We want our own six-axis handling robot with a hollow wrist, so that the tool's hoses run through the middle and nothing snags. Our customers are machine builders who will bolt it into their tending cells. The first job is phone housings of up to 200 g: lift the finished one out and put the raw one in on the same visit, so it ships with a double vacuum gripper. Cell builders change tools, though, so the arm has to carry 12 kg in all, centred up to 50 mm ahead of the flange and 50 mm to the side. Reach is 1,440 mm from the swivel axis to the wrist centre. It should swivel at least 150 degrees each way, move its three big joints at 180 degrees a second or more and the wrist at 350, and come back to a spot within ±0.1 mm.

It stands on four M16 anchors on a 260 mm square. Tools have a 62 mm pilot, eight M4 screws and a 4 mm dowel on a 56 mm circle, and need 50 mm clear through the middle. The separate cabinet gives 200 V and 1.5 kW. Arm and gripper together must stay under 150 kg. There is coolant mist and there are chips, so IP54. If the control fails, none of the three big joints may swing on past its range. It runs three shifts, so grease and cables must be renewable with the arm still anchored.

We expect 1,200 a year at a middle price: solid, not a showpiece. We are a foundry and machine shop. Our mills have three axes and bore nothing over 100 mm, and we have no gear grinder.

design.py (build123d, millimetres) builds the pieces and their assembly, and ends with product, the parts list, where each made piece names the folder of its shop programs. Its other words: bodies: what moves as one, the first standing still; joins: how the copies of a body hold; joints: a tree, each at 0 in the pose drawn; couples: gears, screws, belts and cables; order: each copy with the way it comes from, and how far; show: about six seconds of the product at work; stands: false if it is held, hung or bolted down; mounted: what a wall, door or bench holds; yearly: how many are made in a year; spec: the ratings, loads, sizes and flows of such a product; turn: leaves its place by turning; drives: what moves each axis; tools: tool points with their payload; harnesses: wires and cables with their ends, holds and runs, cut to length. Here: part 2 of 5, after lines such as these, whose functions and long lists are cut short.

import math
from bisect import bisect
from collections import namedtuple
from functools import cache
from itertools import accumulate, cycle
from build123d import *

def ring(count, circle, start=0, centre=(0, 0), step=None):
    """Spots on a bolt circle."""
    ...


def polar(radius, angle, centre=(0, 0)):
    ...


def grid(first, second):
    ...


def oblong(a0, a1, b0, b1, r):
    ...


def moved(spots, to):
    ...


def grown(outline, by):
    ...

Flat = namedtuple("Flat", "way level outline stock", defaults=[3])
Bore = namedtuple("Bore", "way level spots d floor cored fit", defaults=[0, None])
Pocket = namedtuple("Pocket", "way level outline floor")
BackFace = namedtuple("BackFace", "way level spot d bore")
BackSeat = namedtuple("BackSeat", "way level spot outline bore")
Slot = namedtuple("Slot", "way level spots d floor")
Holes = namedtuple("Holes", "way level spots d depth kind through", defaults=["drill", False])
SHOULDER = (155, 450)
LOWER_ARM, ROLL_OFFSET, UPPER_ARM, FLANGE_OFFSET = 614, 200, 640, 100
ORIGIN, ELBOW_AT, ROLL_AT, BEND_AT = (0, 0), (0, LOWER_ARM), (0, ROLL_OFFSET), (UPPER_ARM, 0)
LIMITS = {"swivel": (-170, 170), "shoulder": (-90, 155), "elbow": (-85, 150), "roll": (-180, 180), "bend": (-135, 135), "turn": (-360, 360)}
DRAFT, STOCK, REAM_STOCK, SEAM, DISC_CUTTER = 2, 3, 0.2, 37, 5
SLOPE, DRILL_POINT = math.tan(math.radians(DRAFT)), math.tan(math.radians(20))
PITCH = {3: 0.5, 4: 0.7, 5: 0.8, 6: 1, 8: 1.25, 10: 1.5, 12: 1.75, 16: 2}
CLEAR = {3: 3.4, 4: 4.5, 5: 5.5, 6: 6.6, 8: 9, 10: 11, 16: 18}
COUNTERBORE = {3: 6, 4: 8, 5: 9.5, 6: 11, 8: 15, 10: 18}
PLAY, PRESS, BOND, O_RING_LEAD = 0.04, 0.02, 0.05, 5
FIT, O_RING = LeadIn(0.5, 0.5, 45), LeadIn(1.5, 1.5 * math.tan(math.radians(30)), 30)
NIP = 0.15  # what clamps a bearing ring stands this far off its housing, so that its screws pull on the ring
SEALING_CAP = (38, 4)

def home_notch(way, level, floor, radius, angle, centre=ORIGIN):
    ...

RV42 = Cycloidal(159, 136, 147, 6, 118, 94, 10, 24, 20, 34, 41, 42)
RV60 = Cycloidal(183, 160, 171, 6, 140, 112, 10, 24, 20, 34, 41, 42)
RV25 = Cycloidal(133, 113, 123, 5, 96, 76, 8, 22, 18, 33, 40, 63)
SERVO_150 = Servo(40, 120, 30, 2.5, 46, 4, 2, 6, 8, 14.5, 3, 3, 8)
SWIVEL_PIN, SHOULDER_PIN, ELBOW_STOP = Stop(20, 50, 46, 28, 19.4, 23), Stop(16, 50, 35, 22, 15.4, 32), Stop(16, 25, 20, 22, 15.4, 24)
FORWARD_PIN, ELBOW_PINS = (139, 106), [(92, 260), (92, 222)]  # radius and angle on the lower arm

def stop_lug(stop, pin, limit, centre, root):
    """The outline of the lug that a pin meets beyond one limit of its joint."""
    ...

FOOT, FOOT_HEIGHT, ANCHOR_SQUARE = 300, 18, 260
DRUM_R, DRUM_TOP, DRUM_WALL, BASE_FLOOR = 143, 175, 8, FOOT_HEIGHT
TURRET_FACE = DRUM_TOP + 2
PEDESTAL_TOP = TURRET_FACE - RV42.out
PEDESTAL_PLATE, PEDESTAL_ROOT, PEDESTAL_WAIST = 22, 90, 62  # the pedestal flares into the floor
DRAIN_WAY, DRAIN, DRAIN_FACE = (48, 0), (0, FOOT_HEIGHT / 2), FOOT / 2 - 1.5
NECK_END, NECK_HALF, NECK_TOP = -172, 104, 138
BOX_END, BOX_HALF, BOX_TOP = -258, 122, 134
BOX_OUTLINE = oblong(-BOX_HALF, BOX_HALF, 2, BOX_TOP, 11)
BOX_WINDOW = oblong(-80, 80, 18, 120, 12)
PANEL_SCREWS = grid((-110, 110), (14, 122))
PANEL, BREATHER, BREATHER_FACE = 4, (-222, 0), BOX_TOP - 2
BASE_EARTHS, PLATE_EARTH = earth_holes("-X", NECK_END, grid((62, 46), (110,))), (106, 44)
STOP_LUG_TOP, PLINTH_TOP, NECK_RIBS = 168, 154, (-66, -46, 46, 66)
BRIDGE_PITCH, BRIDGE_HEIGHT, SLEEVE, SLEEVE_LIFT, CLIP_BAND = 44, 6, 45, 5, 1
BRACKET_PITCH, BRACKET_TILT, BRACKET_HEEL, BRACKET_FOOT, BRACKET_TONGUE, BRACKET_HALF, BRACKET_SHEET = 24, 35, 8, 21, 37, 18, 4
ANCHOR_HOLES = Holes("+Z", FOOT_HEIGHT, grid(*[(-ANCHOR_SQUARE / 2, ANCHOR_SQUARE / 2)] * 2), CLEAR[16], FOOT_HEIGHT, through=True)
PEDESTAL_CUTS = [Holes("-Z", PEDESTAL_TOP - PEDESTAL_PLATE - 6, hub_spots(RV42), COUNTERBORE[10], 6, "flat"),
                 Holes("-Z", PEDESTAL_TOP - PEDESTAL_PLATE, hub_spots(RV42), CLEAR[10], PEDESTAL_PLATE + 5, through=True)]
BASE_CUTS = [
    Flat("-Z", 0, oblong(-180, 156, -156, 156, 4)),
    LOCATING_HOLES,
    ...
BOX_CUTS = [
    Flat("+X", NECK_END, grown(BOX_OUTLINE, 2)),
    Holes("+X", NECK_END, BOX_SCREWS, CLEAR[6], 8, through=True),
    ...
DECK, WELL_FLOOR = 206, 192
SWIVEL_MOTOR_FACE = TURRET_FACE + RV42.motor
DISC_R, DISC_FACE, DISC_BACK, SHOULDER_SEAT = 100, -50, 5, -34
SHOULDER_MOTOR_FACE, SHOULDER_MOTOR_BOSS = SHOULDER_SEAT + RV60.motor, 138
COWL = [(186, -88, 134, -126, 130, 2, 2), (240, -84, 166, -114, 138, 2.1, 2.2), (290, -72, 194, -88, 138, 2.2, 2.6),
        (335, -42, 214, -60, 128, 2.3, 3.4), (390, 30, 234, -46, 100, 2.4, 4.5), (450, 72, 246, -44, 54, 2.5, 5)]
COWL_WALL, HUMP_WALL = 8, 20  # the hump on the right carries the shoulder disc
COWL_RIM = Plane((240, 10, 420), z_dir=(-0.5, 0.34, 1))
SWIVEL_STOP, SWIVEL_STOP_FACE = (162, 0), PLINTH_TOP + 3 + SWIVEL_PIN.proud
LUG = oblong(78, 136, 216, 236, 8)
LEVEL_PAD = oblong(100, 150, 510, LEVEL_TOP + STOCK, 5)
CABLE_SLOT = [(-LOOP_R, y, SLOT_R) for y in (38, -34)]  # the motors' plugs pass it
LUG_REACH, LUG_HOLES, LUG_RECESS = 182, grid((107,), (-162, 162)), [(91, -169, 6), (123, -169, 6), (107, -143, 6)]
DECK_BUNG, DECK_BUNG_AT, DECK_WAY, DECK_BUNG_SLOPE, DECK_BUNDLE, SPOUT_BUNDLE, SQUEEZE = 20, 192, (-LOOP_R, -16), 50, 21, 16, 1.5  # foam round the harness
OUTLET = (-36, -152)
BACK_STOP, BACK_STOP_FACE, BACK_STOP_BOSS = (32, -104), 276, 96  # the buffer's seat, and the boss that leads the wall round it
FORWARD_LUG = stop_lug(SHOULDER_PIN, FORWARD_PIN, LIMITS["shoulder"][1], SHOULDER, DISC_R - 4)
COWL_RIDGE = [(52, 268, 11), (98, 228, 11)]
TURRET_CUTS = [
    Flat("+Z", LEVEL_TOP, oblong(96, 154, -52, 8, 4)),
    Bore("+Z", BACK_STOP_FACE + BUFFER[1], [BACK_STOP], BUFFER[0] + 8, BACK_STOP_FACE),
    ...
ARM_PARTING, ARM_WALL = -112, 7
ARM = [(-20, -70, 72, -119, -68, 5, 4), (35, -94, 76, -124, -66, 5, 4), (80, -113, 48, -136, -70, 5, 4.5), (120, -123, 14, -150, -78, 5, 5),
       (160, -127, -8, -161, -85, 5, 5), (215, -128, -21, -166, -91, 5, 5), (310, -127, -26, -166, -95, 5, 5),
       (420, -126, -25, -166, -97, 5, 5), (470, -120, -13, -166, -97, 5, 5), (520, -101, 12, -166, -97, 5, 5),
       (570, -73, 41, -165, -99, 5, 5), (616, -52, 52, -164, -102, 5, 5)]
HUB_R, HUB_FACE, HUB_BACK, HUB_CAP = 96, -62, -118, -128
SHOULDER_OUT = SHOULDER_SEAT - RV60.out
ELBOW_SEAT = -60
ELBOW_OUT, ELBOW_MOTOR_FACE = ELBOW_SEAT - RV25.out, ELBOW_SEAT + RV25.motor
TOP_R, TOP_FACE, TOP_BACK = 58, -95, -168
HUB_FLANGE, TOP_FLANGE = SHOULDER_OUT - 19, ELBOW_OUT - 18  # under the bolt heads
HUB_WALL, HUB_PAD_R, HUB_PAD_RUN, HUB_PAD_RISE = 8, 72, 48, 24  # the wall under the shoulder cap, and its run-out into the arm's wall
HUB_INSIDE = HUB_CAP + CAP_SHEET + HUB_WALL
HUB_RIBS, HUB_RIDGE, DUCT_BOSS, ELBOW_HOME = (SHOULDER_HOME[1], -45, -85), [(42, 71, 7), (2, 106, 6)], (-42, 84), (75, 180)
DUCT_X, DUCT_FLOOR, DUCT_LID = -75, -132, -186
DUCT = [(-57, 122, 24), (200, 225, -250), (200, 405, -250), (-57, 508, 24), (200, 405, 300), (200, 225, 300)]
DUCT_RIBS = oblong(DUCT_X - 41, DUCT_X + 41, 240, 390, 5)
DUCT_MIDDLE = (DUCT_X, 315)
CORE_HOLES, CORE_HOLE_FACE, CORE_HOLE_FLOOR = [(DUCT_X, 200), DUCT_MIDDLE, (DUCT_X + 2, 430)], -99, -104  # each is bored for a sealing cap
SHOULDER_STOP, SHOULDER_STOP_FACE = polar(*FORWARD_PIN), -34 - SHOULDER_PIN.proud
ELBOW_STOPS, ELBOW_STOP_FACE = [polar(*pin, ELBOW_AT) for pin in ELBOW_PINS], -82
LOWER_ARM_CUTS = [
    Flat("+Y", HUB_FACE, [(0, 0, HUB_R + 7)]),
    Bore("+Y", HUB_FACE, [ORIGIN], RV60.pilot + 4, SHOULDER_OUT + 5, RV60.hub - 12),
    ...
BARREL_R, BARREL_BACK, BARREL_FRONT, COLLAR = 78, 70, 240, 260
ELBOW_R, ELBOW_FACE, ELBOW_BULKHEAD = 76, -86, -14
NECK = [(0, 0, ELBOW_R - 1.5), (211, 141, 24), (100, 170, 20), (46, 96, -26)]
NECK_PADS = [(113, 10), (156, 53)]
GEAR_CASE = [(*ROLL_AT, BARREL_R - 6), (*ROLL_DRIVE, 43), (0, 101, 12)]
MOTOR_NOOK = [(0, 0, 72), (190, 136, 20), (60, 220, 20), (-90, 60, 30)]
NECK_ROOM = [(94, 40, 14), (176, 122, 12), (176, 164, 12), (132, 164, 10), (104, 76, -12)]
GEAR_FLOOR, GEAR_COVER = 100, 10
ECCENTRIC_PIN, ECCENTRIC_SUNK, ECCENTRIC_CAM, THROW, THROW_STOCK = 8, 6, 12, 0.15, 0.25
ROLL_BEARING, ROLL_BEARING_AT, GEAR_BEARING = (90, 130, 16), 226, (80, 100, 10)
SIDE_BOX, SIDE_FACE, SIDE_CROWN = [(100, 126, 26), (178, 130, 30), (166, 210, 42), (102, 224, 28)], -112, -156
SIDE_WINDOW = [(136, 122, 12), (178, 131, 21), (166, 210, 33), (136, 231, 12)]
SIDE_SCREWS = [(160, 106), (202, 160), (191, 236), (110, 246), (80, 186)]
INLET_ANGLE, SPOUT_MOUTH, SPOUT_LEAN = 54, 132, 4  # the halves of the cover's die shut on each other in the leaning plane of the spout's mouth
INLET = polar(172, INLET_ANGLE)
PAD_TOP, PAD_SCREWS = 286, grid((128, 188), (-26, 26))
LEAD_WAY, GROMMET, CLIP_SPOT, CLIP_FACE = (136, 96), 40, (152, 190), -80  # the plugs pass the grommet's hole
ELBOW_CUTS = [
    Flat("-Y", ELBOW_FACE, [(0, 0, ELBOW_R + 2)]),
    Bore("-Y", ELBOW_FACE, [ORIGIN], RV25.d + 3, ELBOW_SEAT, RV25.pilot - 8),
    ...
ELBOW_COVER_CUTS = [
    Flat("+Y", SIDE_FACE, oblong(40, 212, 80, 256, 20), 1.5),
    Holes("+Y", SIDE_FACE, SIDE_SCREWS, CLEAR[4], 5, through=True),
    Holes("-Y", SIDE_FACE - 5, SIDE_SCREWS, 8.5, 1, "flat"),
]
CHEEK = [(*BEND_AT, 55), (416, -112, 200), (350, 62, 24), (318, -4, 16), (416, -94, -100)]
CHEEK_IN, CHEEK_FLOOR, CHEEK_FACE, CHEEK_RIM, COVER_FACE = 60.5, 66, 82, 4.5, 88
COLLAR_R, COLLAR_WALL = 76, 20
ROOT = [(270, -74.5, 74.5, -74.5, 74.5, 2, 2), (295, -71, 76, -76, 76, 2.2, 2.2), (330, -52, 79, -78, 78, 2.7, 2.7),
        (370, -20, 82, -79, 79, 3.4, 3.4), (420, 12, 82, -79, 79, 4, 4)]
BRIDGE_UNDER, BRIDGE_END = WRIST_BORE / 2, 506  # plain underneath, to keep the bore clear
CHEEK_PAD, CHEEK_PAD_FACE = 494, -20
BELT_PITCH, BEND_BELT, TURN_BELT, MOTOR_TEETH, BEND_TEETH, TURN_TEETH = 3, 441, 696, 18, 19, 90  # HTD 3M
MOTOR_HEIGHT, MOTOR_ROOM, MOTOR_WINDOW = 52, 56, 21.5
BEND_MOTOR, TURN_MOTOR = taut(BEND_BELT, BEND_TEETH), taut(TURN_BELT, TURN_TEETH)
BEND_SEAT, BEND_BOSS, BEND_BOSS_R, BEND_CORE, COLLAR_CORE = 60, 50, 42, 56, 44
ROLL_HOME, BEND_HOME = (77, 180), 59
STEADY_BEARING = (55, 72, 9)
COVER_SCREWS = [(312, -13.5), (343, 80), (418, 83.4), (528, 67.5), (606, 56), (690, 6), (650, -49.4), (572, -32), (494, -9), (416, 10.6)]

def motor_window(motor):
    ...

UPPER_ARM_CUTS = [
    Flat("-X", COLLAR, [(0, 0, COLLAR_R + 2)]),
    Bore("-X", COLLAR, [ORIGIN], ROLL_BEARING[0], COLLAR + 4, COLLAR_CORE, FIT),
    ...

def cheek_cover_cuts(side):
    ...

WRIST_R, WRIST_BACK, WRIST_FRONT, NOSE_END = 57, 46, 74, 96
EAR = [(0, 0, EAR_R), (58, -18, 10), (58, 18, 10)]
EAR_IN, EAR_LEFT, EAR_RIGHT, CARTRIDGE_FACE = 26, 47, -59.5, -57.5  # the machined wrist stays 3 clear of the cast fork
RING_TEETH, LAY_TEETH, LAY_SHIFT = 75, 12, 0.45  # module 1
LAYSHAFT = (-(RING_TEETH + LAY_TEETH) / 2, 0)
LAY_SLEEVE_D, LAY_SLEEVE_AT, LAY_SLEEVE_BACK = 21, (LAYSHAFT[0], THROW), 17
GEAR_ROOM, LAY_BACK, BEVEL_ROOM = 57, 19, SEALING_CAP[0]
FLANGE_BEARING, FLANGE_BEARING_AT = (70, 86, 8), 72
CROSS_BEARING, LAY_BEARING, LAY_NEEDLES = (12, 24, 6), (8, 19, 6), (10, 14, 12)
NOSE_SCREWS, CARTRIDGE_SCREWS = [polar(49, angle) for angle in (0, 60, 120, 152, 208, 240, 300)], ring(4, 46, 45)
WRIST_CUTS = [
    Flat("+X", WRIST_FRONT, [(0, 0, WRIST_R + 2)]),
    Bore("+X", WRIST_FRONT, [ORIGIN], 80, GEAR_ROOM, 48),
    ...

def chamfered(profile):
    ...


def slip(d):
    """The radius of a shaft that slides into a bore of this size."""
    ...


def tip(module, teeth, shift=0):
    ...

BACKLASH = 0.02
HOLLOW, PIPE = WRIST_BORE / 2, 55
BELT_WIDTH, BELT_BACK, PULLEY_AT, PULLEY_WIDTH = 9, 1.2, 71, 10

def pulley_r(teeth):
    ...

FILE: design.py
MOTOR_PULLEY = chamfered([(4, -1, 0.3), (11, -1), (11, 0), (pulley_r(MOTOR_TEETH), 0), (pulley_r(MOTOR_TEETH), PULLEY_WIDTH), (4, PULLEY_WIDTH)])
BEND_PULLEY = chamfered([(4, 0, 0.3), (pulley_r(BEND_TEETH), 0), (pulley_r(BEND_TEETH), PULLEY_WIDTH), (4, PULLEY_WIDTH)])
PULLEY_DISC = (22, 1)

# Cross shaft and cartridge are measured from the apex of the bevel pair, the layshaft from the wrist's centre.
APEX, BEVEL_TEETH, BEVEL_MODULE, BEVEL_FACE, BEVEL_HEEL, BEVEL_HUBS = -LAYSHAFT[0], (14, 23), 1.25, 5.6, 2, (14, 16)
SHIM, BEVEL_BACKLASH, BEVEL_WASHER = 0.5, 0.03, (5.3, 15, 2)  # a shim behind each bevel gear is picked for this backlash
# The cross shaft's angular contact bearings stand back to back; the pulley's screw preloads them, through the seal collar, against a picked spacer.
CROSS_BEARINGS_AT, CROSS_SEAL = (16, 24), (16, 24, 4)
CROSS_RIB, CROSS_STEP = (at + CROSS_BEARING[2] for at in CROSS_BEARINGS_AT)
CROSS_END = CHEEK_FLOOR + SERVO_150.shaft_length - APEX
PULLEY_HUB, HUB_AT, WEB_AT, PULLEY_RECESS = 13, APEX + CROSS_STEP - PULLEY_AT, 7.5, 68  # the turn pulley is dished over the cartridge
TURN_PULLEY = chamfered([(4, 0), (pulley_r(TURN_TEETH), 0), (pulley_r(TURN_TEETH), PULLEY_WIDTH), (4, PULLEY_WIDTH, 0.3)])
SEAL_COLLAR = chamfered([((PULLEY_HUB - PRESS) / 2, HUB_AT), (CROSS_SEAL[0] / 2, HUB_AT, 0.4), (CROSS_SEAL[0] / 2, WEB_AT), ((PULLEY_HUB - PRESS) / 2, WEB_AT, 0.3)])
CARTRIDGE_AT, STEADY_AT, CARTRIDGE_TOP, CARTRIDGE_END = -CARTRIDGE_FACE - APEX, 16, 28, 34.5
CARTRIDGE = chamfered([(11.995, CROSS_BEARINGS_AT[0], 0.3), (15, CROSS_BEARINGS_AT[0]), (15, 11), (slip(BEVEL_ROOM), 11, 0.5), (slip(BEVEL_ROOM), CARTRIDGE_AT),
                       (27.505, CARTRIDGE_AT, 0.5), *[(r, STEADY_AT + STEADY_BEARING[2]) for r in (27.505, 29.5)], (29.5, CARTRIDGE_TOP, 0.5), (16, CARTRIDGE_TOP),
                       (16, CARTRIDGE_END, 0.5), (11.995, CARTRIDGE_END, 0.5), (11.995, CROSS_BEARINGS_AT[1]), (10.25, CROSS_BEARINGS_AT[1]), (10.25, CROSS_RIB),
                       (11.995, CROSS_RIB)])
CARTRIDGE_CUTS = [Holes("+Z", CARTRIDGE_TOP, CARTRIDGE_SCREWS, CLEAR[3], CARTRIDGE_TOP - CARTRIDGE_AT, through=True)]
LAY_START, LAY_STEP, LAY_SLEEVE_FRONT, LAY_FROM, LAY_TO = 7.5, LAY_BACK + LAY_BEARING[2], GEAR_ROOM - 0.5, 59, 71.5
LAY_STUD, LAY_TIP, LAY_RELIEF = 5, 0, (3.8, LAY_START - 1.5, LAY_START)  # a nut on the stud, with thread locker, clamps wheel, shim and bearing against the step
LAYSHAFT_BLANK = chamfered([(0, LAY_TIP), (LAY_STUD / 2, LAY_TIP, 0.5), (LAY_STUD / 2, LAY_START), (3.995, LAY_START, 0.3), (3.995, LAY_STEP), (4.995, LAY_STEP),
                            (4.995, LAY_FROM), (tip(1, LAY_TEETH, LAY_SHIFT), LAY_FROM), (tip(1, LAY_TEETH, LAY_SHIFT), LAY_TO), (0, LAY_TO)])
KEY, KEY_LENGTH, KEY_SEAT = 3, 10, 2.2  # one size up from the usual, square-ended, tight in two hardened keyways: 73 MPa on its flank at the turn axis's peak torque
LAYSHAFT_CUTS = [Slot("+X", 4.2, [(0, LAY_START), (0, LAY_START + KEY_LENGTH)], KEY, KEY_SEAT)]
NEEDLES_AT = LAY_SLEEVE_FRONT - LAY_NEEDLES[2]
LAY_SLEEVE = chamfered([(9.495, LAY_SLEEVE_BACK, 0.2), (LAY_SLEEVE_D / 2 + THROW_STOCK, LAY_SLEEVE_BACK, 0.5), (LAY_SLEEVE_D / 2 + THROW_STOCK, LAY_SLEEVE_FRONT, 0.5),
                        (6.99, LAY_SLEEVE_FRONT, 0.3), (6.99, NEEDLES_AT), (6.3, NEEDLES_AT), (6.3, LAY_STEP + 1), (8, LAY_STEP + 1), (8, LAY_STEP), (9.495, LAY_STEP)])
LAY_SLEEVE_CUTS = [Slot("-Z", LAY_SLEEVE_BACK, [(-13, 0), (13, 0)], 3, LAY_BACK - 0.2)]  # notches to turn it by, from the bevel room
RING_FACE, RING_SCREWS = 12, ring(8, 63, 22.5)
RING_BLANK = chamfered([(PIPE / 2, 0, 0.5), (tip(1, RING_TEETH, -LAY_SHIFT), 0), (tip(1, RING_TEETH, -LAY_SHIFT), RING_FACE), (PIPE / 2, RING_FACE, 0.5)])
RING_CUTS = [Holes("+Z", RING_FACE, RING_SCREWS, CLEAR[3], RING_FACE, through=True)]
NOSE = chamfered([(43, 6), (43, NIP, 0.5), (WRIST_R, NIP, 0.5), (WRIST_R, 22, 1), (36, 22), (36, 20.5), (40, 20.5), (40, 6, 0.5)])
NOSE_CUTS = [Holes("+Z", 22, NOSE_SCREWS, COUNTERBORE[4], 5, "flat"), Holes("+Z", 17, NOSE_SCREWS, CLEAR[4], 17, through=True),
             home_notch("+Z", 22, 15, WRIST_R - 1, 90)]  # a gauge on the flange's pilot and dowel hole carries the pin

FLANGE_AT, TOOL_PILOT, TOOL_SCREWS, TOOL_PIN = 49, 62, ring(8, 56, 22.5), (0, 28)
RING_SEAT, TOOL_FACE = FLANGE_BEARING_AT - FLANGE_AT, FLANGE_OFFSET - FLANGE_AT
FLANGE_RIB = RING_SEAT + FLANGE_BEARING[2]
TOOL_FLANGE = chamfered([(HOLLOW, 0, 1), (slip(PIPE), 0, 0.8), (slip(PIPE), RING_SEAT + NIP), (slip(70), RING_SEAT + NIP, 0.5), (slip(70), FLANGE_RIB), (37.5, FLANGE_RIB),
                         (37.5, FLANGE_RIB + 3), (slip(TOOL_PILOT), FLANGE_RIB + 3), (slip(TOOL_PILOT), TOOL_FACE, 0.3), (HOLLOW, TOOL_FACE, 0.3)])
TOOL_FLANGE_CUTS = [Holes("+Z", TOOL_FACE, TOOL_SCREWS, 4, 10, "tap"), Holes("+Z", TOOL_FACE, [TOOL_PIN], 4, 6, "ream"), Holes("-Z", RING_SEAT, RING_SCREWS, 3, 6, "tap")]

# ---------------------------------------------------------------- gripper, measured from the flange's face

STEM_END, STEM_D, STEM_BORE, STEM_SCREWS = 76, 34, 20, ring(4, 27, 45)
STEM = chamfered([(STEM_BORE / 2, 0, 2), (TOOL_PILOT / 2, 0), (TOOL_PILOT / 2, -3, 0.5), (34, -3), (34, 8, 0.5), (slip(STEM_D), 8),
                  (slip(STEM_D), STEM_END, 0.5), (STEM_BORE / 2, STEM_END)])
STEM_CUTS = [Holes("-Z", 0, TOOL_SCREWS, CLEAR[4], 8, through=True), Holes("-Z", 0, [TOOL_PIN], 4, 8, "ream", True), Holes("+Z", STEM_END, STEM_SCREWS, 4, 10, "tap")]
HEAD_BACK, HEAD_FRONT, HOLDER_SCREWS = STEM_END - 2, STEM_END + 8, [(0, 37), (0, 48)]
HEAD_OUTLINE = [(0, -48, 7), (0, 0, 21), (0, 48, 7), (0, 0, 21)]
HEAD_CUTS = [Bore("-X", HEAD_BACK, [ORIGIN], STEM_D, STEM_END, fit=FIT),
             Holes("-X", STEM_END, STEM_SCREWS, CLEAR[4], 8, through=True), Bore("+X", HEAD_FRONT, [ORIGIN], STEM_BORE, STEM_END, fit=FIT),
             Holes("-X", HEAD_BACK, HOLDER_SCREWS + [(y, -z) for y, z in HOLDER_SCREWS], CLEAR[4], 10, through=True)]
HOLDER_FROM, HOLDER_HALF, HOLDER_FLOOR, GALLERY = 27, 9, -4, (146, 4.5)
HOLDER = oblong(HEAD_FRONT, HEAD_FRONT + 86, HOLDER_FROM, 138, 7)
HOLDER_RECESS = oblong(HEAD_FRONT + 4, HEAD_FRONT + 82, HOLDER_FROM + 4, 134, 5.5)
HOLDER_WINDOWS = [oblong(104, 158, 94, 120, 5.5), oblong(102, 128, 42, 84, 5.5)]
CUPS = [(GALLERY[0], 48), (GALLERY[0], 76)]
VALVE_PLATE, VALVE_SHEET = [(106, -80, 8), (166, -80, 8), (252, -14, 8), (252, 14, 8), (166, 80, 8), (106, 80, 8)], 4
VALVE_AT = (156, 0)
VALVE_SCREWS = ring(2, 96, 90, VALVE_AT)


def mirrored(spots, side):
    """Spots or an outline of the upper holder (side 1), or their mirror image on the lower one (side -1)."""
    return [(a, side * b, *rest) for a, b, *rest in spots][::side]


def holder_cuts(side):
    edge = "-Z" if side > 0 else "+Z"
    return [Pocket("-Y", -HOLDER_HALF, mirrored(HOLDER_RECESS, side), HOLDER_FLOOR),
            *[Pocket("-Y", HOLDER_FLOOR, mirrored(window, side), HOLDER_HALF + 0.5) for window in HOLDER_WINDOWS],
            Holes("-Y", HOLDER_FLOOR, mirrored(CUPS, side), 5, 5.8, "tap"),
            Holes(edge, side * HOLDER_FROM, [GALLERY], 4.2, CUPS[1][1] - HOLDER_FROM),
            Holes(edge, side * HOLDER_FROM, [GALLERY], 5, 7, "tap"),
            Holes("-X", HEAD_FRONT, mirrored(HOLDER_SCREWS, side), 4, 12, "tap")]


# ---------------------------------------------------------------- connector plate

PANEL_FACE = BOX_END - PANEL
POWER_AT, SIGNAL_AT, USER_AT, AIR_AT, BOARD_AT, BATTERY_AT = (78, 72), (8, 72), (-38, 96), (-38, 40), (-80, 86), (-80, 36)
SOCKET_SCREWS, SOCKET_HOLE = grid((-16, 16), (-41.5, 41.5)), oblong(-17.5, 17.5, -32, 32, 2)  # size 10 B housing
USER_SCREWS, BATTERY_SCREWS, AIR_HOLE = grid((-10, 10), (-10, 10)), [(0, -16), (0, 16)], 17
BATTERY = oblong(-9.5, 9.5, 0, 19, 4)
BOARD, BOARD_CORNER, BOARD_THICK, BOARD_SCREWS, BOARD_LIFT = (52, 44), 2, 1.6, grid((-22, 22), (-18, 18)), 10
PANEL_WINDOWS = [moved(SOCKET_HOLE, POWER_AT), moved(SOCKET_HOLE, SIGNAL_AT), [(*USER_AT, 10)], [(*AIR_AT, AIR_HOLE / 2)],
                 *[[(*spot, CLEAR[5] / 2)] for spot in PANEL_SCREWS]]
PANEL_CUTS = [Holes("-X", PANEL_FACE, moved(SOCKET_SCREWS, POWER_AT) + moved(SOCKET_SCREWS, SIGNAL_AT) + [PLATE_EARTH], 4, PANEL, "tap", True),
              Holes("-X", PANEL_FACE, moved(USER_SCREWS, USER_AT) + moved(BATTERY_SCREWS, BATTERY_AT), 3, PANEL, "tap", True),
              Holes("-X", PANEL_FACE, moved(BOARD_SCREWS, BOARD_AT), 4.2, PANEL, through=True)]


# ---------------------------------------------------------------- modelling tools

def point(axis, spot, level):
    a, b = spot[:2]
    return Vector({"X": (level, a, b), "Y": (a, level, b), "Z": (a, b, level)}[axis[-1]])


def sign(way):
    return -1 if way[0] == "-" else 1


def direction(way):
    return point(way, ORIGIN, sign(way))


def seat(way, level, spot=ORIGIN, turn=0):
    """The place of a part whose own z points that way."""
    return Location(Plane(point(way, spot, level), point(way, (1, 0), 0), direction(way))) * Rot(0, 0, turn)


def band(outline):
    """The arcs of an outline, each as start, middle and end; straight tangents join them."""
    if len(outline) == 1:
        (a, b, r), = outline
        return [((a + r, b), (a, b + r), (a - r, b)), ((a - r, b), (a, b - r), (a + r, b))]
    normals = []
    for (a, b, r), (c, d, s) in zip(outline, outline[1:] + outline[:1]):
        normals.append(math.atan2(d - b, c - a) - math.acos((r - s) / math.hypot(c - a, d - b)))
    arcs = []
    for k, (a, b, r) in enumerate(outline):
        sweep = (normals[k] - normals[k - 1]) % math.tau - (math.tau if r < 0 else 0)
        arcs.append([(a + r * math.cos(t), b + r * math.sin(t)) for t in (normals[k - 1] + sweep * f for f in (0, 0.5, 1))])
    return arcs


def sheet(axis, outline, level):
    arcs, edges = [[point(axis, p, level) for p in arc] for arc in band(outline)], []
    for arc, following in zip(arcs, arcs[1:] + arcs[:1]):
        edges.append(Edge.make_three_point_arc(*arc))
        if (arc[2] - following[0]).length > 1e-6:
            edges.append(Edge.make_line(arc[2], following[0]))
    return Face(Wire(edges))


def prism(axis, outline, start, end):
    return Solid.extrude(sheet(axis, outline, start), point(axis, ORIGIN, end - start))


def wedge(axis, corners, start, end):
    return Solid.extrude(Face(Wire.make_polygon([point(axis, c, start) for c in corners])), point(axis, ORIGIN, end - start))


def rod(axis, spot, d, start, end):
    return Solid.make_cylinder(d / 2, abs(end - start), Plane(seat("+" + axis[-1], min(start, end), spot, SEAM)))


def turned(profile, axis="Z", spot=ORIGIN):
    """A body of revolution from corners (radius, level), or (radius, level, fillet)."""
    corners = [point(axis, polar(c[0], SEAM, spot), c[1]) for c in profile]
    face = Face(Wire.make_polygon(corners))
    for corner, c in zip(corners, profile):
        if len(c) > 2:
            face = face.fillet_2d(c[2], [face.vertices().sort_by_distance(corner)[0]])
    return Solid.revolve(face, 360, Axis(point(axis, spot, 0), direction(axis)))


def slab(axis, outline, root, top, edge=0, draft=DRAFT):
    """A cast block that narrows from its root to its top, where its edge is rounded."""
    face, way = sheet(axis, outline, root), point(axis, ORIGIN, top - root)
    block = Solid.extrude(face, way)
    block = block.draft([f for f in block.faces() if abs(f.normal_at().dot(way)) < 1e-4], Plane(face.center(), z_dir=way), draft)
    return block.fillet(edge, block.faces().sort_by(Axis((0, 0, 0), way))[-1].edges()) if edge else block


def boss(axis, spot, d, root, top, edge=2):
    """A round cast boss, d across at its top."""
    return turned([(0, root), (d / 2 + abs(top - root) * SLOPE, root), (d / 2, top, edge), (0, top)], axis, spot)


def section(x, y0, y1, z0, z1, n, mid, slope):
    """The outline across X at x, widest at the height mid. n: 2 an ellipse, 6 nearly square, above and below mid."""
    y, half, edges = (y0 + y1) / 2, (y1 - y0) / 2, []
    for high, power in zip((z1 - mid, z0 - mid), n):
        lean = min(slope * abs(high), 0.6 * half)
        turns = [k * math.pi / 400 for k in range(401)]
        rise = [abs(math.sin(t)) ** (2 / power) if 0 < k < 400 else 0 for k, t in enumerate(turns)]
        fine = [Vector(x, y + (half - lean * r) * math.copysign(abs(math.cos(t)) ** (2 / power), math.cos(t)), mid + high * r)
                for t, r in zip(turns, rise)]
        run = [0, *accumulate((b - a).length for a, b in zip(fine, fine[1:]))]
        spots = [(bisect(run, s := run[-1] * k / 12) - 1, s) for k in range(1, 12)]
        points = [fine[0], *(fine[i] + (fine[i + 1] - fine[i]) * ((s - run[i]) / (run[i + 1] - run[i])) for i, s in spots), fine[-1]]
        ways = [Vector(0, -lean, way * high).normalized() * (run[-1] / 12) for way in (1, -1)]
        edges.append(Edge.make_spline(points, ways, parameters=list(range(13)), scale=False))
    return Wire(edges)


def even(rows, count):
    """Rows at even steps, on curves that pass through the given ones and never overshoot them."""
    steps = [math.hypot(b[0] - a[0], max(abs(v - u) for u, v in zip(a[1:5], b[1:5]))) for a, b in zip(rows, rows[1:])]
    rates = [[(v - u) / h for u, v in zip(a, b)] for a, b, h in zip(rows, rows[1:], steps)]
    slopes = [rates[0], *([2 * p * q / (p + q) if p * q > 0 else 0 for p, q in zip(a, b)] for a, b in zip(rates, rates[1:])), rates[-1]]
    out = []
    for i in range(count):
        s, k = i * sum(steps) / (count - 1), 0
        while k < len(steps) - 1 and s > steps[k]:
            s, k = s - steps[k], k + 1
        t, h = s / steps[k], steps[k]
        out.append([(1 + 2 * t) * (1 - t) ** 2 * a + t * (1 - t) ** 2 * h * p + t * t * (3 - 2 * t) * b + t * t * (t - 1) * h * q
                    for a, b, p, q in zip(rows[k], rows[k + 1], slopes[k], slopes[k + 1])])
    return out


def sculpted(axis, rows, parting=0, wall=0, count=14):
    """A smooth body along X or Z that draws along Y; with wall, the room inside it.
    A row is: level, from and to across, from and to in y, and the fullness of the left and of the right half."""
    def near(table, k):
        return table[max(k - 1, 0)], table[min(k + 1, len(table) - 1)]

    def slope(table, k, i):
        a, b = near(table, k)
        return (b[i] - a[i]) / (b[0] - a[0])

    if axis == "X":
        rows = [(r[0], -r[2], -r[1], *r[3:]) for r in rows]
    rows = [(r[0], *(r[i] + wall * math.hypot(1, slope(rows, k, i)) * (1 if i % 2 else -1) for i in range(1, 5)), *r[5:])
            for k, r in enumerate(rows)]
    rows, frame = even(rows, count), Plane((0, 0, 0), direction(axis), (0, 1, 0))
    steep = [math.hypot(1, max(abs(slope(rows, k, 1)), abs(slope(rows, k, 2)))) for k in range(count)]
    return Solid.make_loft([frame * section(*r[:5], r[5:], parting, SLOPE * s) for r, s in zip(rows, steep)])


def tap_drill(size):
    return round(size - PITCH[size] + 0.01, 1)


def drilled_depth(cut):
    """How deep a hole's drill goes at full diameter: three pitches past a blind thread."""
    return cut.depth + (0 if cut.through else {"tap": 3 * PITCH.get(cut.d, 0), "ream": 1.5}.get(cut.kind, 0))


def removed(cut):
    """The bodies that one machined feature takes away."""
    out = sign(cut.way)
    if isinstance(cut, Flat):
        return [prism(cut.way, cut.outline, cut.level, cut.level + out * (cut.stock + 1))]
    if isinstance(cut, BackFace):  # with a lead-in for an O-ring
        steps = [(0, -O_RING.length), (cut.bore / 2, -O_RING.length), (cut.bore / 2 + O_RING.width, 0), (cut.d / 2, 0), (cut.d / 2, DISC_CUTTER), (0, DISC_CUTTER)]
        return [turned([(q, cut.level - out * down) for q, down in steps], cut.way, cut.spot)]
    if isinstance(cut, BackSeat):
        return [prism(cut.way, cut.outline, cut.level, cut.level - out * DISC_CUTTER)]
    if isinstance(cut, Slot):
        return [prism(cut.way, [(*spot, cut.d / 2) for spot in cut.spots], cut.level + out, cut.floor)]
    if isinstance(cut, Pocket):
        return [prism(cut.way, cut.outline, cut.level + out, cut.floor)]
    r = cut.d / 2
    if isinstance(cut, Bore):
        depth, lead = abs(cut.level - cut.floor), cut.fit.width if cut.fit else 0
        steps = [(0, -1), (r + lead, -1), *([(r + lead, 0), (r, cut.fit.length)] if lead else []), (r, depth), (0, depth)]
    elif cut.through or cut.kind == "flat":
        steps = [(0, -1), (r, -1), (r, cut.depth + cut.through), (0, cut.depth + cut.through)]
    else:
        core, depth = {"tap": tap_drill, "ream": lambda d: d - REAM_STOCK, "drill": float}[cut.kind](cut.d) / 2, drilled_depth(cut)
        steps = [(0, -1), (r, -1), *([(r, cut.depth), (core, cut.depth)] if core < r else []), (core, depth), (0, depth + core * DRILL_POINT)]
    return [turned([(q, cut.level - out * down) for q, down in steps], cut.way, spot) for spot in cut.spots]


def machine(cuts):
    """Takes the machined features out of the part that is being built."""
    for cut in cuts:
        add(removed(cut), mode=Mode.SUBTRACT)


def cast(skin, cores, cuts):
    """A casting: its outer body, less its cores, machined."""
    with BuildPart() as part:
        add(skin)
        for core in cores:
            add(core, mode=Mode.SUBTRACT)
        machine(cuts)
    return part.part


def lathed(profile, cuts=()):
    with BuildPart() as part:
        add(turned(profile))
        machine(cuts)
    return part.part


# ---------------------------------------------------------------- castings

OUTLET_SEAT = seat("+Z", DECK - 6, OUTLET)
INLET_SEAT = seat("-Y", SIDE_FACE, INLET, INLET_ANGLE + 180)
TONGUE = Pos(BRACKET_FOOT, 0, 0) * Rot(0, -BRACKET_TILT, 0) * Pos(BRACKET_TONGUE - 10, 0, BRACKET_SHEET)
TONGUE_HOLE = Holes("+Z", 0, [ORIGIN], 4, BRACKET_SHEET, "tap", True)
ON_TONGUE = TONGUE * Pos(0, 0, SLEEVE_LIFT + SLEEVE / 2)
THROUGH_DECK = seat("+Z", DECK_BUNG_AT, DECK_WAY, -90) * Rot(0, -DECK_BUNG_SLOPE, 0)


def both_ways(outline, right, left, edge, draft=DRAFT):
    """A block that draws both ways from the middle plane of its link."""
    return [slab("Y", outline, 0, top, edge, draft) for top in (right, left)]


def gable(way, level, span):
    """What is cut off a face that stands along the pull, to give its stock a degree of draft each way."""
    out, fall = sign(way), 200 * math.tan(math.radians(1.1))
    corners = [(level - out * fall, -200), (level, 0), (level - out * fall, 200), (level + out * 12, 200), (level + out * 12, -200)]
    return wedge("Z", corners, *span) if way[1] == "X" else wedge("X", [c[::-1] for c in corners], *span)


@cache
def base_skin():
    half, top = FOOT / 2, DRUM_TOP + STOCK
    with BuildPart() as skin:
        add(slab("Z", oblong(-half, half, -half, half, 9), -STOCK, FOOT_HEIGHT, 1.5))
        add(turned([(0, 5), (DRUM_R + 6, 5), (DRUM_R + 6, FOOT_HEIGHT - 2), (DRUM_R + 3.2, FOOT_HEIGHT + 2, 8), (DRUM_R, top), (0, top)]))
        add(slab("Z", oblong(NECK_END - 5, -60, -NECK_HALF - 3, NECK_HALF + 3, 8), -STOCK, NECK_TOP, 2.5, 1.2))
        add(slab("Z", oblong(NECK_END + 2, -130, -SWIVEL_PIN.lug / 2, SWIVEL_PIN.lug / 2, 3), PLINTH_TOP - 4, STOP_LUG_TOP, 1.5, 1.2))  # swivel stop, on its plinth
        add(slab("Z", oblong(NECK_END, -128, -30, 30, 5), NECK_TOP - 8, PLINTH_TOP, 2))
        add([slab("Z", oblong(-160, -120, y - 4, y + 4, 3), NECK_TOP - 8, PLINTH_TOP, 2) for y in NECK_RIBS])
        add(slab("Z", oblong(-half + 12, -16, -half - 3, half + 3, 3), -STOCK, FOOT_HEIGHT - 2.5, 1.5))  # pads on the foot's sides
    return skin.part


@cache
def base_cores():
    inner, top, roof = DRUM_R - DRUM_WALL, DRUM_TOP + 30, PEDESTAL_TOP - PEDESTAL_PLATE - 2
    with BuildPart() as room:
        add(turned([(0, PEDESTAL_TOP + 5), (68, PEDESTAL_TOP + 5, 3), (72, PEDESTAL_WAIST, 40), (PEDESTAL_ROOT, BASE_FLOOR, 12), (inner + 3, BASE_FLOOR, 14),
                    (inner - 0.6, top), (0, top)]))
        add(prism("X", BOX_WINDOW, NECK_END - 40, -100))
        add(prism("X", oblong(30, 100, 102, 134, 15), NECK_END - 5, NECK_END + 14), mode=Mode.SUBTRACT)  # boss for the earth screws
    with BuildPart() as hollow:
        add(turned([(0, -30), (62, -30), (63, -STOCK), (60.5, roof, 3), (0, roof)]))
        add(prism("Z", [(*DRAIN_WAY, 11), (70, 0, 13)], -STOCK, roof), mode=Mode.SUBTRACT)  # rib round the grease way
    return [room.part, hollow.part]


def make_base():
    return cast(base_skin(), base_cores(), [ANCHOR_HOLES, *PEDESTAL_CUTS, *BASE_CUTS])


@cache
def box_skin():
    with BuildPart() as skin:
        add(slab("X", BOX_OUTLINE, BOX_END - 2, NECK_END + 2, 0, 1))
        with BuildPart(mode=Mode.SUBTRACT):
            add(slab("X", grown(BOX_OUTLINE, -5), BOX_END - 3, NECK_END - 8, 3, 1.5))
            add([slab("X", [(y, z, 7.5), (1.2 * y, z + math.copysign(20, z - 60), 12)], NECK_END, BOX_END - 4, 0, 1.5) for y, z in PANEL_SCREWS], mode=Mode.SUBTRACT)
        add(slab("X", BOX_WINDOW, NECK_END - 9, NECK_END + 3), mode=Mode.SUBTRACT)
    return skin.part


def make_connector_box():
    return cast(box_skin(), [], BOX_CUTS)


def swivel_stop_boss():
    return both_ways(oblong(136, 184, SWIVEL_STOP_FACE - 2.5, 264, 6), -25, 25, 3)

def shoulder_motor_boss():
    return boss("Y", SHOULDER, SHOULDER_MOTOR_BOSS, 0, SHOULDER_MOTOR_FACE + STOCK)


@cache
def turret_skin():
    under = TURRET_FACE - 8
    with BuildPart() as skin:
        add(turned([(0, under), (DRUM_R, under), (DRUM_R, DECK, 9), (0, DECK + 5)]))
        add(sculpted("Z", COWL))
        add(turned([(0, DISC_FACE - STOCK), (DISC_R - 2, DISC_FACE - STOCK), (DISC_R, 0), (DISC_R - 0.3, DISC_BACK, 4), (0, DISC_BACK)], "Y", SHOULDER))
        add(shoulder_motor_boss())
        add(both_ways(LUG, -LUG_REACH, LUG_REACH, 3, 1))  # shipping lugs
        add(swivel_stop_boss())
        add(slab("Y", oblong(BACK_STOP[0] - 26, BACK_STOP[0] + 26, DECK - 8, BACK_STOP_FACE + 4, 4), -50, BACK_STOP[1] - 25, 3, 1))  # column under the buffer
        add(slab("Y", COWL_RIDGE, -70, -110, 8))
        add(slab("Y", oblong(OUTLET[0] - 24, OUTLET[0] + 40, under + 1, DECK - 2, 6), -100, OUTLET[1] - 28, 3, 1))  # ledge for the harness
        add(both_ways(LEVEL_PAD, DISC_FACE + 2, 3, 2))  # pad for a spirit level
        add(both_ways(FORWARD_LUG, DISC_FACE + 3, 3.5, 2))
        add(gable("-Z", TURRET_FACE - 5.6, (-200, 200)), mode=Mode.SUBTRACT)
    return skin.part


@cache
def turret_cores():
    with BuildPart() as well:
        add(sculpted("Z", [(z, back, front, right + HUMP_WALL - COWL_WALL, *rest) for z, back, front, right, *rest in COWL], wall=COWL_WALL))
        split(bisect_by=Plane.XY.offset(WELL_FLOOR))
        add(swivel_stop_boss(), mode=Mode.SUBTRACT)
        add(turned([(0, 225), (10, 225), (BACK_STOP_BOSS / 2, BACK_STOP_FACE - 12), (BACK_STOP_BOSS / 2, 340), (0, 340)], "Z", BACK_STOP), mode=Mode.SUBTRACT)
        with BuildPart():  # open above the sweeping wall, where both motors go in
            add(prism("Z", oblong(-120, 280, DISC_BACK + 0.5, 170, 6), DECK + 36, 470))
            split(bisect_by=COWL_RIM)
        add(prism("Z", oblong(-110, -24, -40, 160, 10), DECK + 6, 400))
        add(prism("Z", oblong(-112, -22, -120, 0, 10), 282, 402))
        add(rod("Z", ORIGIN, 144, WELL_FLOOR + 4, 460))
        add(rod("Y", SHOULDER, 2 * DISC_R + 2, -60, DISC_BACK + 1.5), mode=Mode.SUBTRACT)
        add(shoulder_motor_boss(), mode=Mode.SUBTRACT)
        add(turned([(0, WELL_FLOOR - 2), (84, WELL_FLOOR - 2), (82, DECK + 8, 6), (70, DECK + 10), (68, SWIVEL_MOTOR_FACE + STOCK), (0, SWIVEL_MOTOR_FACE + STOCK)]),
            mode=Mode.SUBTRACT)
        for unit, axis, spot, level in ((RV42, "Z", ORIGIN, TURRET_FACE), (RV60, "Y", SHOULDER, SHOULDER_SEAT)):
            floor, r = level + unit.back - 1, unit.pilot / 2 - 4
            add(turned([(0, level - 45), (r, level - 45), (r, floor, 3), (36, floor), (36, level + 50), (0, level + 50)], axis, spot))
    return [well.part, prism("Z", CABLE_SLOT, TURRET_FACE - 30, DECK + 5.5)]


def make_turret():
    return cast(turret_skin(), turret_cores(), TURRET_CUTS)


def across_parting(outline, right, left, edge):
    return [slab("Y", outline, ARM_PARTING, top, edge, 1.5) for top in (right, left)]


@cache
def lower_arm_skin():
    with BuildPart() as skin:
        add(sculpted("Z", ARM, ARM_PARTING, count=26))
        add(turned([(0, HUB_CAP), (72, HUB_CAP, 3), (76, HUB_BACK, 3), (HUB_R - 0.2, HUB_BACK, 5), (HUB_R, ARM_PARTING),
                    (HUB_R - 2, HUB_FACE + STOCK), (0, HUB_FACE + STOCK)], "Y"))
        add(boss("Y", ORIGIN, RV60.hub - 10, HUB_FACE + 5, SHOULDER_OUT + STOCK, 3), mode=Mode.SUBTRACT)
        add(turned([(0, TOP_BACK), (TOP_R - 2, TOP_BACK, 9), (TOP_R, ARM_PARTING), (TOP_R - 0.7, TOP_FACE + STOCK), (0, TOP_FACE + STOCK)], "Y", ELBOW_AT))
        add(slab("Y", DUCT_RIBS, -148, DUCT_LID - STOCK))
        add(slab("Y", grown(DUCT, 2), DUCT_LID - 4, DUCT_FLOOR - 2, 9), mode=Mode.SUBTRACT)
        for (x, z), face, half, below, corner in zip((SHOULDER_STOP, *ELBOW_STOPS), (SHOULDER_STOP_FACE, ELBOW_STOP_FACE, ELBOW_STOP_FACE),
                                                     (21, 16, 16), (21, 38, 46), (19, 5, 15)):
            add(slab("Y", oblong(x - half, x + half, z - below, z + half, corner), ARM_PARTING + 1, face + STOCK, 3))  # stop lugs
        for angle in HUB_RIBS:
            add(across_parting([(*polar(r, angle), 8) for r in (HUB_R - 8, HUB_R - 2)], HUB_BACK + 1, HUB_FACE + STOCK, 2))
        for angle, reach in ((0, TOP_R), (ELBOW_HOME[1], ELBOW_HOME[0] - 6)):  # bosses on the small hub
            add(across_parting([(*polar(r, angle, ELBOW_AT), 8) for r in (TOP_R - 6, reach)], -128, TOP_FACE + STOCK, 2))
        add(slab("Y", HUB_RIDGE, ARM_PARTING - 1, HUB_CAP - 3, 4))
        add(boss("Y", DUCT_BOSS, 18, HUB_CAP, HUB_CAP - 17, 4))
    return skin.part


@cache
def lower_arm_cores():
    with BuildPart() as room:
        add(sculpted("Z", ARM[1:], ARM_PARTING, ARM_WALL, 24))
        split(bisect_by=Plane.XY.offset(LOWER_ARM - 22), keep=Keep.BOTTOM)
        add([rod("Y", ORIGIN, 2 * HUB_R - 6, HUB_FLANGE - 3, -50), rod("Y", ELBOW_AT, 2 * TOP_R - 2, TOP_FLANGE - 3, -50)], mode=Mode.SUBTRACT)
        add(turned([(0, HUB_INSIDE), (HUB_PAD_R, HUB_INSIDE, 10), (HUB_PAD_R + HUB_PAD_RUN, HUB_INSIDE - HUB_PAD_RISE),
                    (0, HUB_INSIDE - HUB_PAD_RISE)], "Y"), mode=Mode.SUBTRACT)  # a pad leads the outer wall round the shoulder cap's recess
        add(turned([(11, HUB_FLANGE - 2, 3), (HUB_R - 9, HUB_FLANGE - 2, 4), (HUB_R - 9, HUB_BACK + ARM_WALL, 4), (70, HUB_BACK + ARM_WALL, 3),
                    (68, HUB_INSIDE, 3), (11, HUB_INSIDE, 3)], "Y"))
        add(turned([(11, TOP_FLANGE - 2, 3), (TOP_R - 9, TOP_FLANGE - 2, 3), (TOP_R - 9, TOP_BACK + ARM_WALL, 3), (11, TOP_BACK + ARM_WALL, 3)], "Y", ELBOW_AT))
        add(slab("Y", grown(DUCT, ARM_WALL + 1), DUCT_LID, DUCT_FLOOR + 6, 14), mode=Mode.SUBTRACT)
        add([rod("Y", spot, d, TOP_BACK, -50) for spot, d in zip((SHOULDER_STOP, *ELBOW_STOPS), (38, 30, 30))], mode=Mode.SUBTRACT)  # posts tie the stop lugs to both walls
        add([rod("Y", spot, SEALING_CAP[0] + 14, CORE_HOLE_FLOOR - 4, -50) for spot in CORE_HOLES], mode=Mode.SUBTRACT)
        add(rod("Y", DUCT_MIDDLE, 26, TOP_BACK, DUCT_FLOOR + 14), mode=Mode.SUBTRACT)  # boss for the earth screws
        add([turned([(0, -115), (17, -115), (16, -60), (0, -60)], "Y", spot) for spot in CORE_HOLES])
    return [room.part]


def make_lower_arm():
    return cast(lower_arm_skin(), lower_arm_cores(), LOWER_ARM_CUTS)


@cache
def elbow_skin():
    back, front, floor = BARREL_BACK - STOCK, BARREL_FRONT + STOCK, ELBOW_MOTOR_FACE + STOCK
    with BuildPart() as skin:
        with BuildPart():  # the slanted wall that shields the elbow motor
            add(both_ways(NECK, -66, 66, 15))
            split(bisect_by=Plane((0, 12, -ELBOW_R), z_dir=(0.12, -1, 0.17)))
            add([slab("Y", MOTOR_NOOK, 80, floor, 3), slab("Y", oblong(-110, -30, -40, 40, 6), 80, floor - 2)], mode=Mode.SUBTRACT)
        add(turned([(0, ELBOW_FACE - STOCK), (ELBOW_R - 1.5, ELBOW_FACE - STOCK), (ELBOW_R + 1, 0), (ELBOW_R + 0.8, floor - 1, 3), (0, floor - 1)], "Y"))
        with BuildPart():
            add(rod("X", ROLL_AT, 2 * BARREL_R, back - 2, front + 2))
            add(prism("X", GEAR_CASE, back - 1, GEAR_FLOOR + 10))
            add([gable("-X", back, (0, 300)), gable("+X", front, (0, 300))], mode=Mode.SUBTRACT)
        add(slab("Y", grown(SIDE_BOX, 2), -2, SIDE_FACE - STOCK, 0, 1))
        for pin, limit in zip(ELBOW_PINS, LIMITS["elbow"]):
            add(both_ways(stop_lug(ELBOW_STOP, pin, limit, ORIGIN, ELBOW_R), ELBOW_STOP_FACE + 6, 3, 2))
        add(both_ways(oblong(112, 204, 250, PAD_TOP + 4, 5), -40, 40, 3))  # pad for 10 kg of equipment
        for pad in NECK_PADS:  # bosses on the slanted wall
            add(both_ways([(*spot, 7) for spot in ring(2, 12, 45, pad)], -26, 26, 2))
    return skin.part


@cache
def elbow_cores():
    wall = GEAR_FLOOR + 14
    with BuildPart() as room:
        add(prism("Y", SIDE_WINDOW, SIDE_FACE - 30, -30))
        add([rod("Y", spot, 13, SIDE_FACE - 31, -29) for spot in SIDE_SCREWS], mode=Mode.SUBTRACT)
        add(turned([(0, BARREL_BACK - 30), (46, BARREL_BACK - 30), (46, wall), (BARREL_R - 8, wall, 5), (BARREL_R - 8, ROLL_BEARING_AT - 8, 5),
                    (59, ROLL_BEARING_AT - 8), (59, BARREL_FRONT + 30), (0, BARREL_FRONT + 30)], "X", ROLL_AT))
        add(prism("Y", NECK_ROOM, -56, -2))
        add(rod("Y", LEAD_WAY, GROMMET, -10, ELBOW_MOTOR_FACE + 20))
        add(prism("X", oblong(CLIP_FACE, CLIP_FACE + 8, CLIP_SPOT[1] - 7, CLIP_SPOT[1] + 7, 2), 110, 215), mode=Mode.SUBTRACT)
    r, floor = RV25.pilot / 2 - 4, ELBOW_SEAT + RV25.back - 1
    return [room.part, turned([(0, ELBOW_FACE - 25), (r, ELBOW_FACE - 25), (r, floor), (49, floor), (48, ELBOW_BULKHEAD, 3), (36, ELBOW_BULKHEAD), (36, 25), (0, 25)], "Y")]


def make_elbow_housing():
    return cast(elbow_skin(), elbow_cores(), ELBOW_CUTS)


def spout(wall):
    """The tunnel through which the sleeve enters the elbow cover; with wall, its inside."""
    r, lean = SLEEVE / 2 + 8 - wall, math.tan(math.radians(SPOUT_LEAN))
    with BuildPart() as tunnel:
        add(INLET_SEAT * ON_TONGUE * prism("X", [(0, 0, r), (0, -150, r + 4)], -95 + wall, 80))
        split(bisect_by=Plane((0, SIDE_FACE + wall + 1.5, 0), z_dir=(0, -1, 0)))
        split(bisect_by=Plane(point("Y", polar(SPOUT_MOUTH, INLET_ANGLE), SIDE_FACE), z_dir=point("Y", polar(1, INLET_ANGLE), lean)))
    return tunnel.part


def elbow_cover_room():
    return [slab("Y", grown(SIDE_BOX, -14.5), SIDE_FACE + 2, SIDE_CROWN + 4, 5.5, 4), spout(4)]


@cache
def elbow_cover_skin():
    with BuildPart() as skin:
        add(slab("Y", SIDE_BOX, SIDE_FACE + 1.5, SIDE_FACE - 5, 2))
        add(slab("Y", grown(SIDE_BOX, -11), SIDE_FACE - 2, SIDE_CROWN, 9, 4))
        add(spout(0))
        add(elbow_cover_room(), mode=Mode.SUBTRACT)
    return skin.part


def make_elbow_cover():
    return cast(elbow_cover_skin(), [], ELBOW_COVER_CUTS)


@cache
def upper_arm_skin():
    with BuildPart() as skin:
        add(turned([(0, COLLAR - 5), (COLLAR_R, COLLAR - 5), (COLLAR_R, COLLAR + 16, 2), (COLLAR_R - 8, COLLAR + 19), (0, COLLAR + 19)], "X"))
        add(gable("-X", COLLAR - STOCK, (-100, 100)), mode=Mode.SUBTRACT)
        add(sculpted("X", ROOT, count=10))
        add(both_ways(grown(CHEEK, 1.5), -CHEEK_FACE - 2, CHEEK_FACE + 2, 0, 1))
        add(both_ways(oblong(UPPER_ARM + 52, UPPER_ARM + BEND_HOME + 4, -9, 9, 3), -76, 76, 1, 1))  # nubs at the tips
        add(both_ways(oblong(CHEEK_PAD - 12, CHEEK_PAD + 12, CHEEK_PAD_FACE - 1, 0, 4), -78, 78, 2, 1))  # pads under the cheeks
        for side in (-1, 1):
            with BuildPart(mode=Mode.SUBTRACT):  # belt room
                add(slab("Y", grown(CHEEK, -CHEEK_RIM), side * (CHEEK_FACE + 3), side * (CHEEK_FLOOR + 1), 2))
                add([boss("Y", spot, 9, side * CHEEK_FLOOR, side * (CHEEK_FACE + 8)) for spot in COVER_SCREWS], mode=Mode.SUBTRACT)
    return skin.part


@cache
def upper_arm_cores():
    start, floor = COLLAR + COLLAR_WALL, BRIDGE_UNDER + 5
    with BuildPart() as trough:
        add(prism("Z", [(start + 4, -41, 4), (390, 22, CHEEK_IN + 22), (720, 12 - CHEEK_IN, 12), (720, CHEEK_IN - 12, 12), (390, -22, CHEEK_IN + 22), (start + 4, 41, 4)],
                  -100, BRIDGE_UNDER))
        fillet(trough.faces().sort_by(Axis.Z)[-1].edges(), 3.5)
        add(prism("Z", oblong(BRIDGE_END, 760, -CHEEK_IN, CHEEK_IN, 48), -100, 100))
        add(turned([(0, BEND_BOSS), (BEND_BOSS_R, BEND_BOSS, 3), (BEND_BOSS_R + CHEEK_IN + 1 - BEND_BOSS, CHEEK_IN + 1), (0, CHEEK_IN + 1)], "Y", BEND_AT),
            mode=Mode.SUBTRACT)  # the bend reducer's seat flares into the cheek
        add([rod("Y", BEND_AT, BEND_CORE, -CHEEK_FACE, CHEEK_FACE), rod("X", ORIGIN, COLLAR_CORE, COLLAR - 40, start + 2)])
    with BuildPart() as room:  # for the wrist motors
        add(prism("Y", [(345, floor + 5, 5), (492, floor + 5, 5), (492, 71, 5), (418, 33, 50), (354, 64, 16)], -MOTOR_ROOM, MOTOR_ROOM))
        add(prism("X", oblong(-30, 30, floor + 0.5, 58, 6), start + 3, 350))
        add([prism("Y", motor_window(motor), -CHEEK_FACE, CHEEK_FACE) for motor in (BEND_MOTOR, TURN_MOTOR)])
    return [trough.part, room.part]


def make_upper_arm():
    return cast(upper_arm_skin(), upper_arm_cores(), UPPER_ARM_CUTS)


@cache
def cheek_cover_skin(side):
    with BuildPart() as skin:
        add(slab("Y", CHEEK, side * (CHEEK_FACE - 1.5), side * COVER_FACE, 3))
        with BuildPart(mode=Mode.SUBTRACT):
            add(slab("Y", grown(CHEEK, -CHEEK_RIM), side * (CHEEK_FACE - 2), side * (COVER_FACE - 3.5), 1.5))
            add([boss("Y", spot, 13, side * COVER_FACE, side * (CHEEK_FACE - 6)) for spot in COVER_SCREWS], mode=Mode.SUBTRACT)
    return skin.part


def make_left_cover():
    return cast(cheek_cover_skin(1), [], cheek_cover_cuts(1))


def make_right_cover():
    return cast(cheek_cover_skin(-1), [], cheek_cover_cuts(-1))


@cache
def wrist_skin():
    with BuildPart() as skin:
        add(turned([(0, WRIST_BACK - 2), (WRIST_R, WRIST_BACK - 2, 16), (WRIST_R, WRIST_FRONT + 5), (0, WRIST_FRONT + 5)], "X"))
        add([gable("-X", WRIST_BACK - 1, (-100, 100)), gable("+X", WRIST_FRONT + STOCK, (-100, 100))], mode=Mode.SUBTRACT)
        add(both_ways(EAR, EAR_RIGHT, EAR_LEFT, 5))
        add(both_ways(oblong(55, 73, 40, WRIST_R + 5, 3), -9, 9, 2))  # grease boss
    return skin.part


@cache
def wrist_cores():
    with BuildPart() as gap:
        add(prism("Z", oblong(-70, WRIST_BACK - 1.5, -EAR_IN, EAR_IN, 5), -70, 70))
        add(rod("X", ORIGIN, 50, 30, WRIST_FRONT + 20))
    return [gap.part]


def make_wrist_body():
    return cast(wrist_skin(), wrist_cores(), WRIST_CUTS)


# ---------------------------------------------------------------- gears, shafts and pulleys

def flank(module, teeth, shift, backlash):
    """Radius and half angle of an involute tooth of 20 degrees, from root to tip."""
    pressure, pitch = math.radians(20), module * teeth / 2
    base, root, top = pitch * math.cos(pressure), pitch - module * (1.25 - shift), tip(module, teeth, shift)
    half = (math.pi / 2 + 2 * shift * math.tan(pressure) - backlash / module) / teeth + math.tan(pressure) - pressure
    radii = [max(base, root) + (top - max(base, root)) * k / 4 for k in range(5)]
    return [(root, half)] * (root < base) + [(r, half - math.tan(math.acos(base / r)) + math.acos(base / r)) for r in radii]


def tooth_gaps(module, teeth, start, end, shift=0):
    """The gaps of a spur gear that has a tooth on +x."""
    side = [(r, 180 / teeth - math.degrees(half)) for r, half in flank(module, teeth, shift, BACKLASH * module)]
    left, right = [[Vector(*polar(r, way * angle), start) for r, angle in side] for way in (1, -1)]
    beyond = Vector(side[-1][0] + module, 0, start)
    edges = [Edge.make_spline(left[-5:]), Edge.make_spline(right[-5:]), Edge.make_line(left[-1], beyond), Edge.make_line(beyond, right[-1])]
    edges += Wire.make_polygon(left[-5::-1] + right[:-4], close=False).edges()
    gap = Solid.extrude(Face(Wire(edges)), (0, 0, end - start))
    return [Rot(0, 0, 360 * (k + 0.5) / teeth) * gap for k in range(teeth)]


def geared(profile, gaps, cuts=()):
    with BuildPart() as part:
        add(turned(profile))
        if gaps:
            add(gaps, mode=Mode.SUBTRACT)
        machine(cuts)
    return part.part


def bevel_front(teeth, mate):
    """How far a bevel gear's front face lies from the apex."""
    length = BEVEL_MODULE * math.hypot(teeth, mate) / 2
    return (mate + BEVEL_HEEL * teeth / length) * BEVEL_MODULE / 2 * (1 - BEVEL_FACE / length)
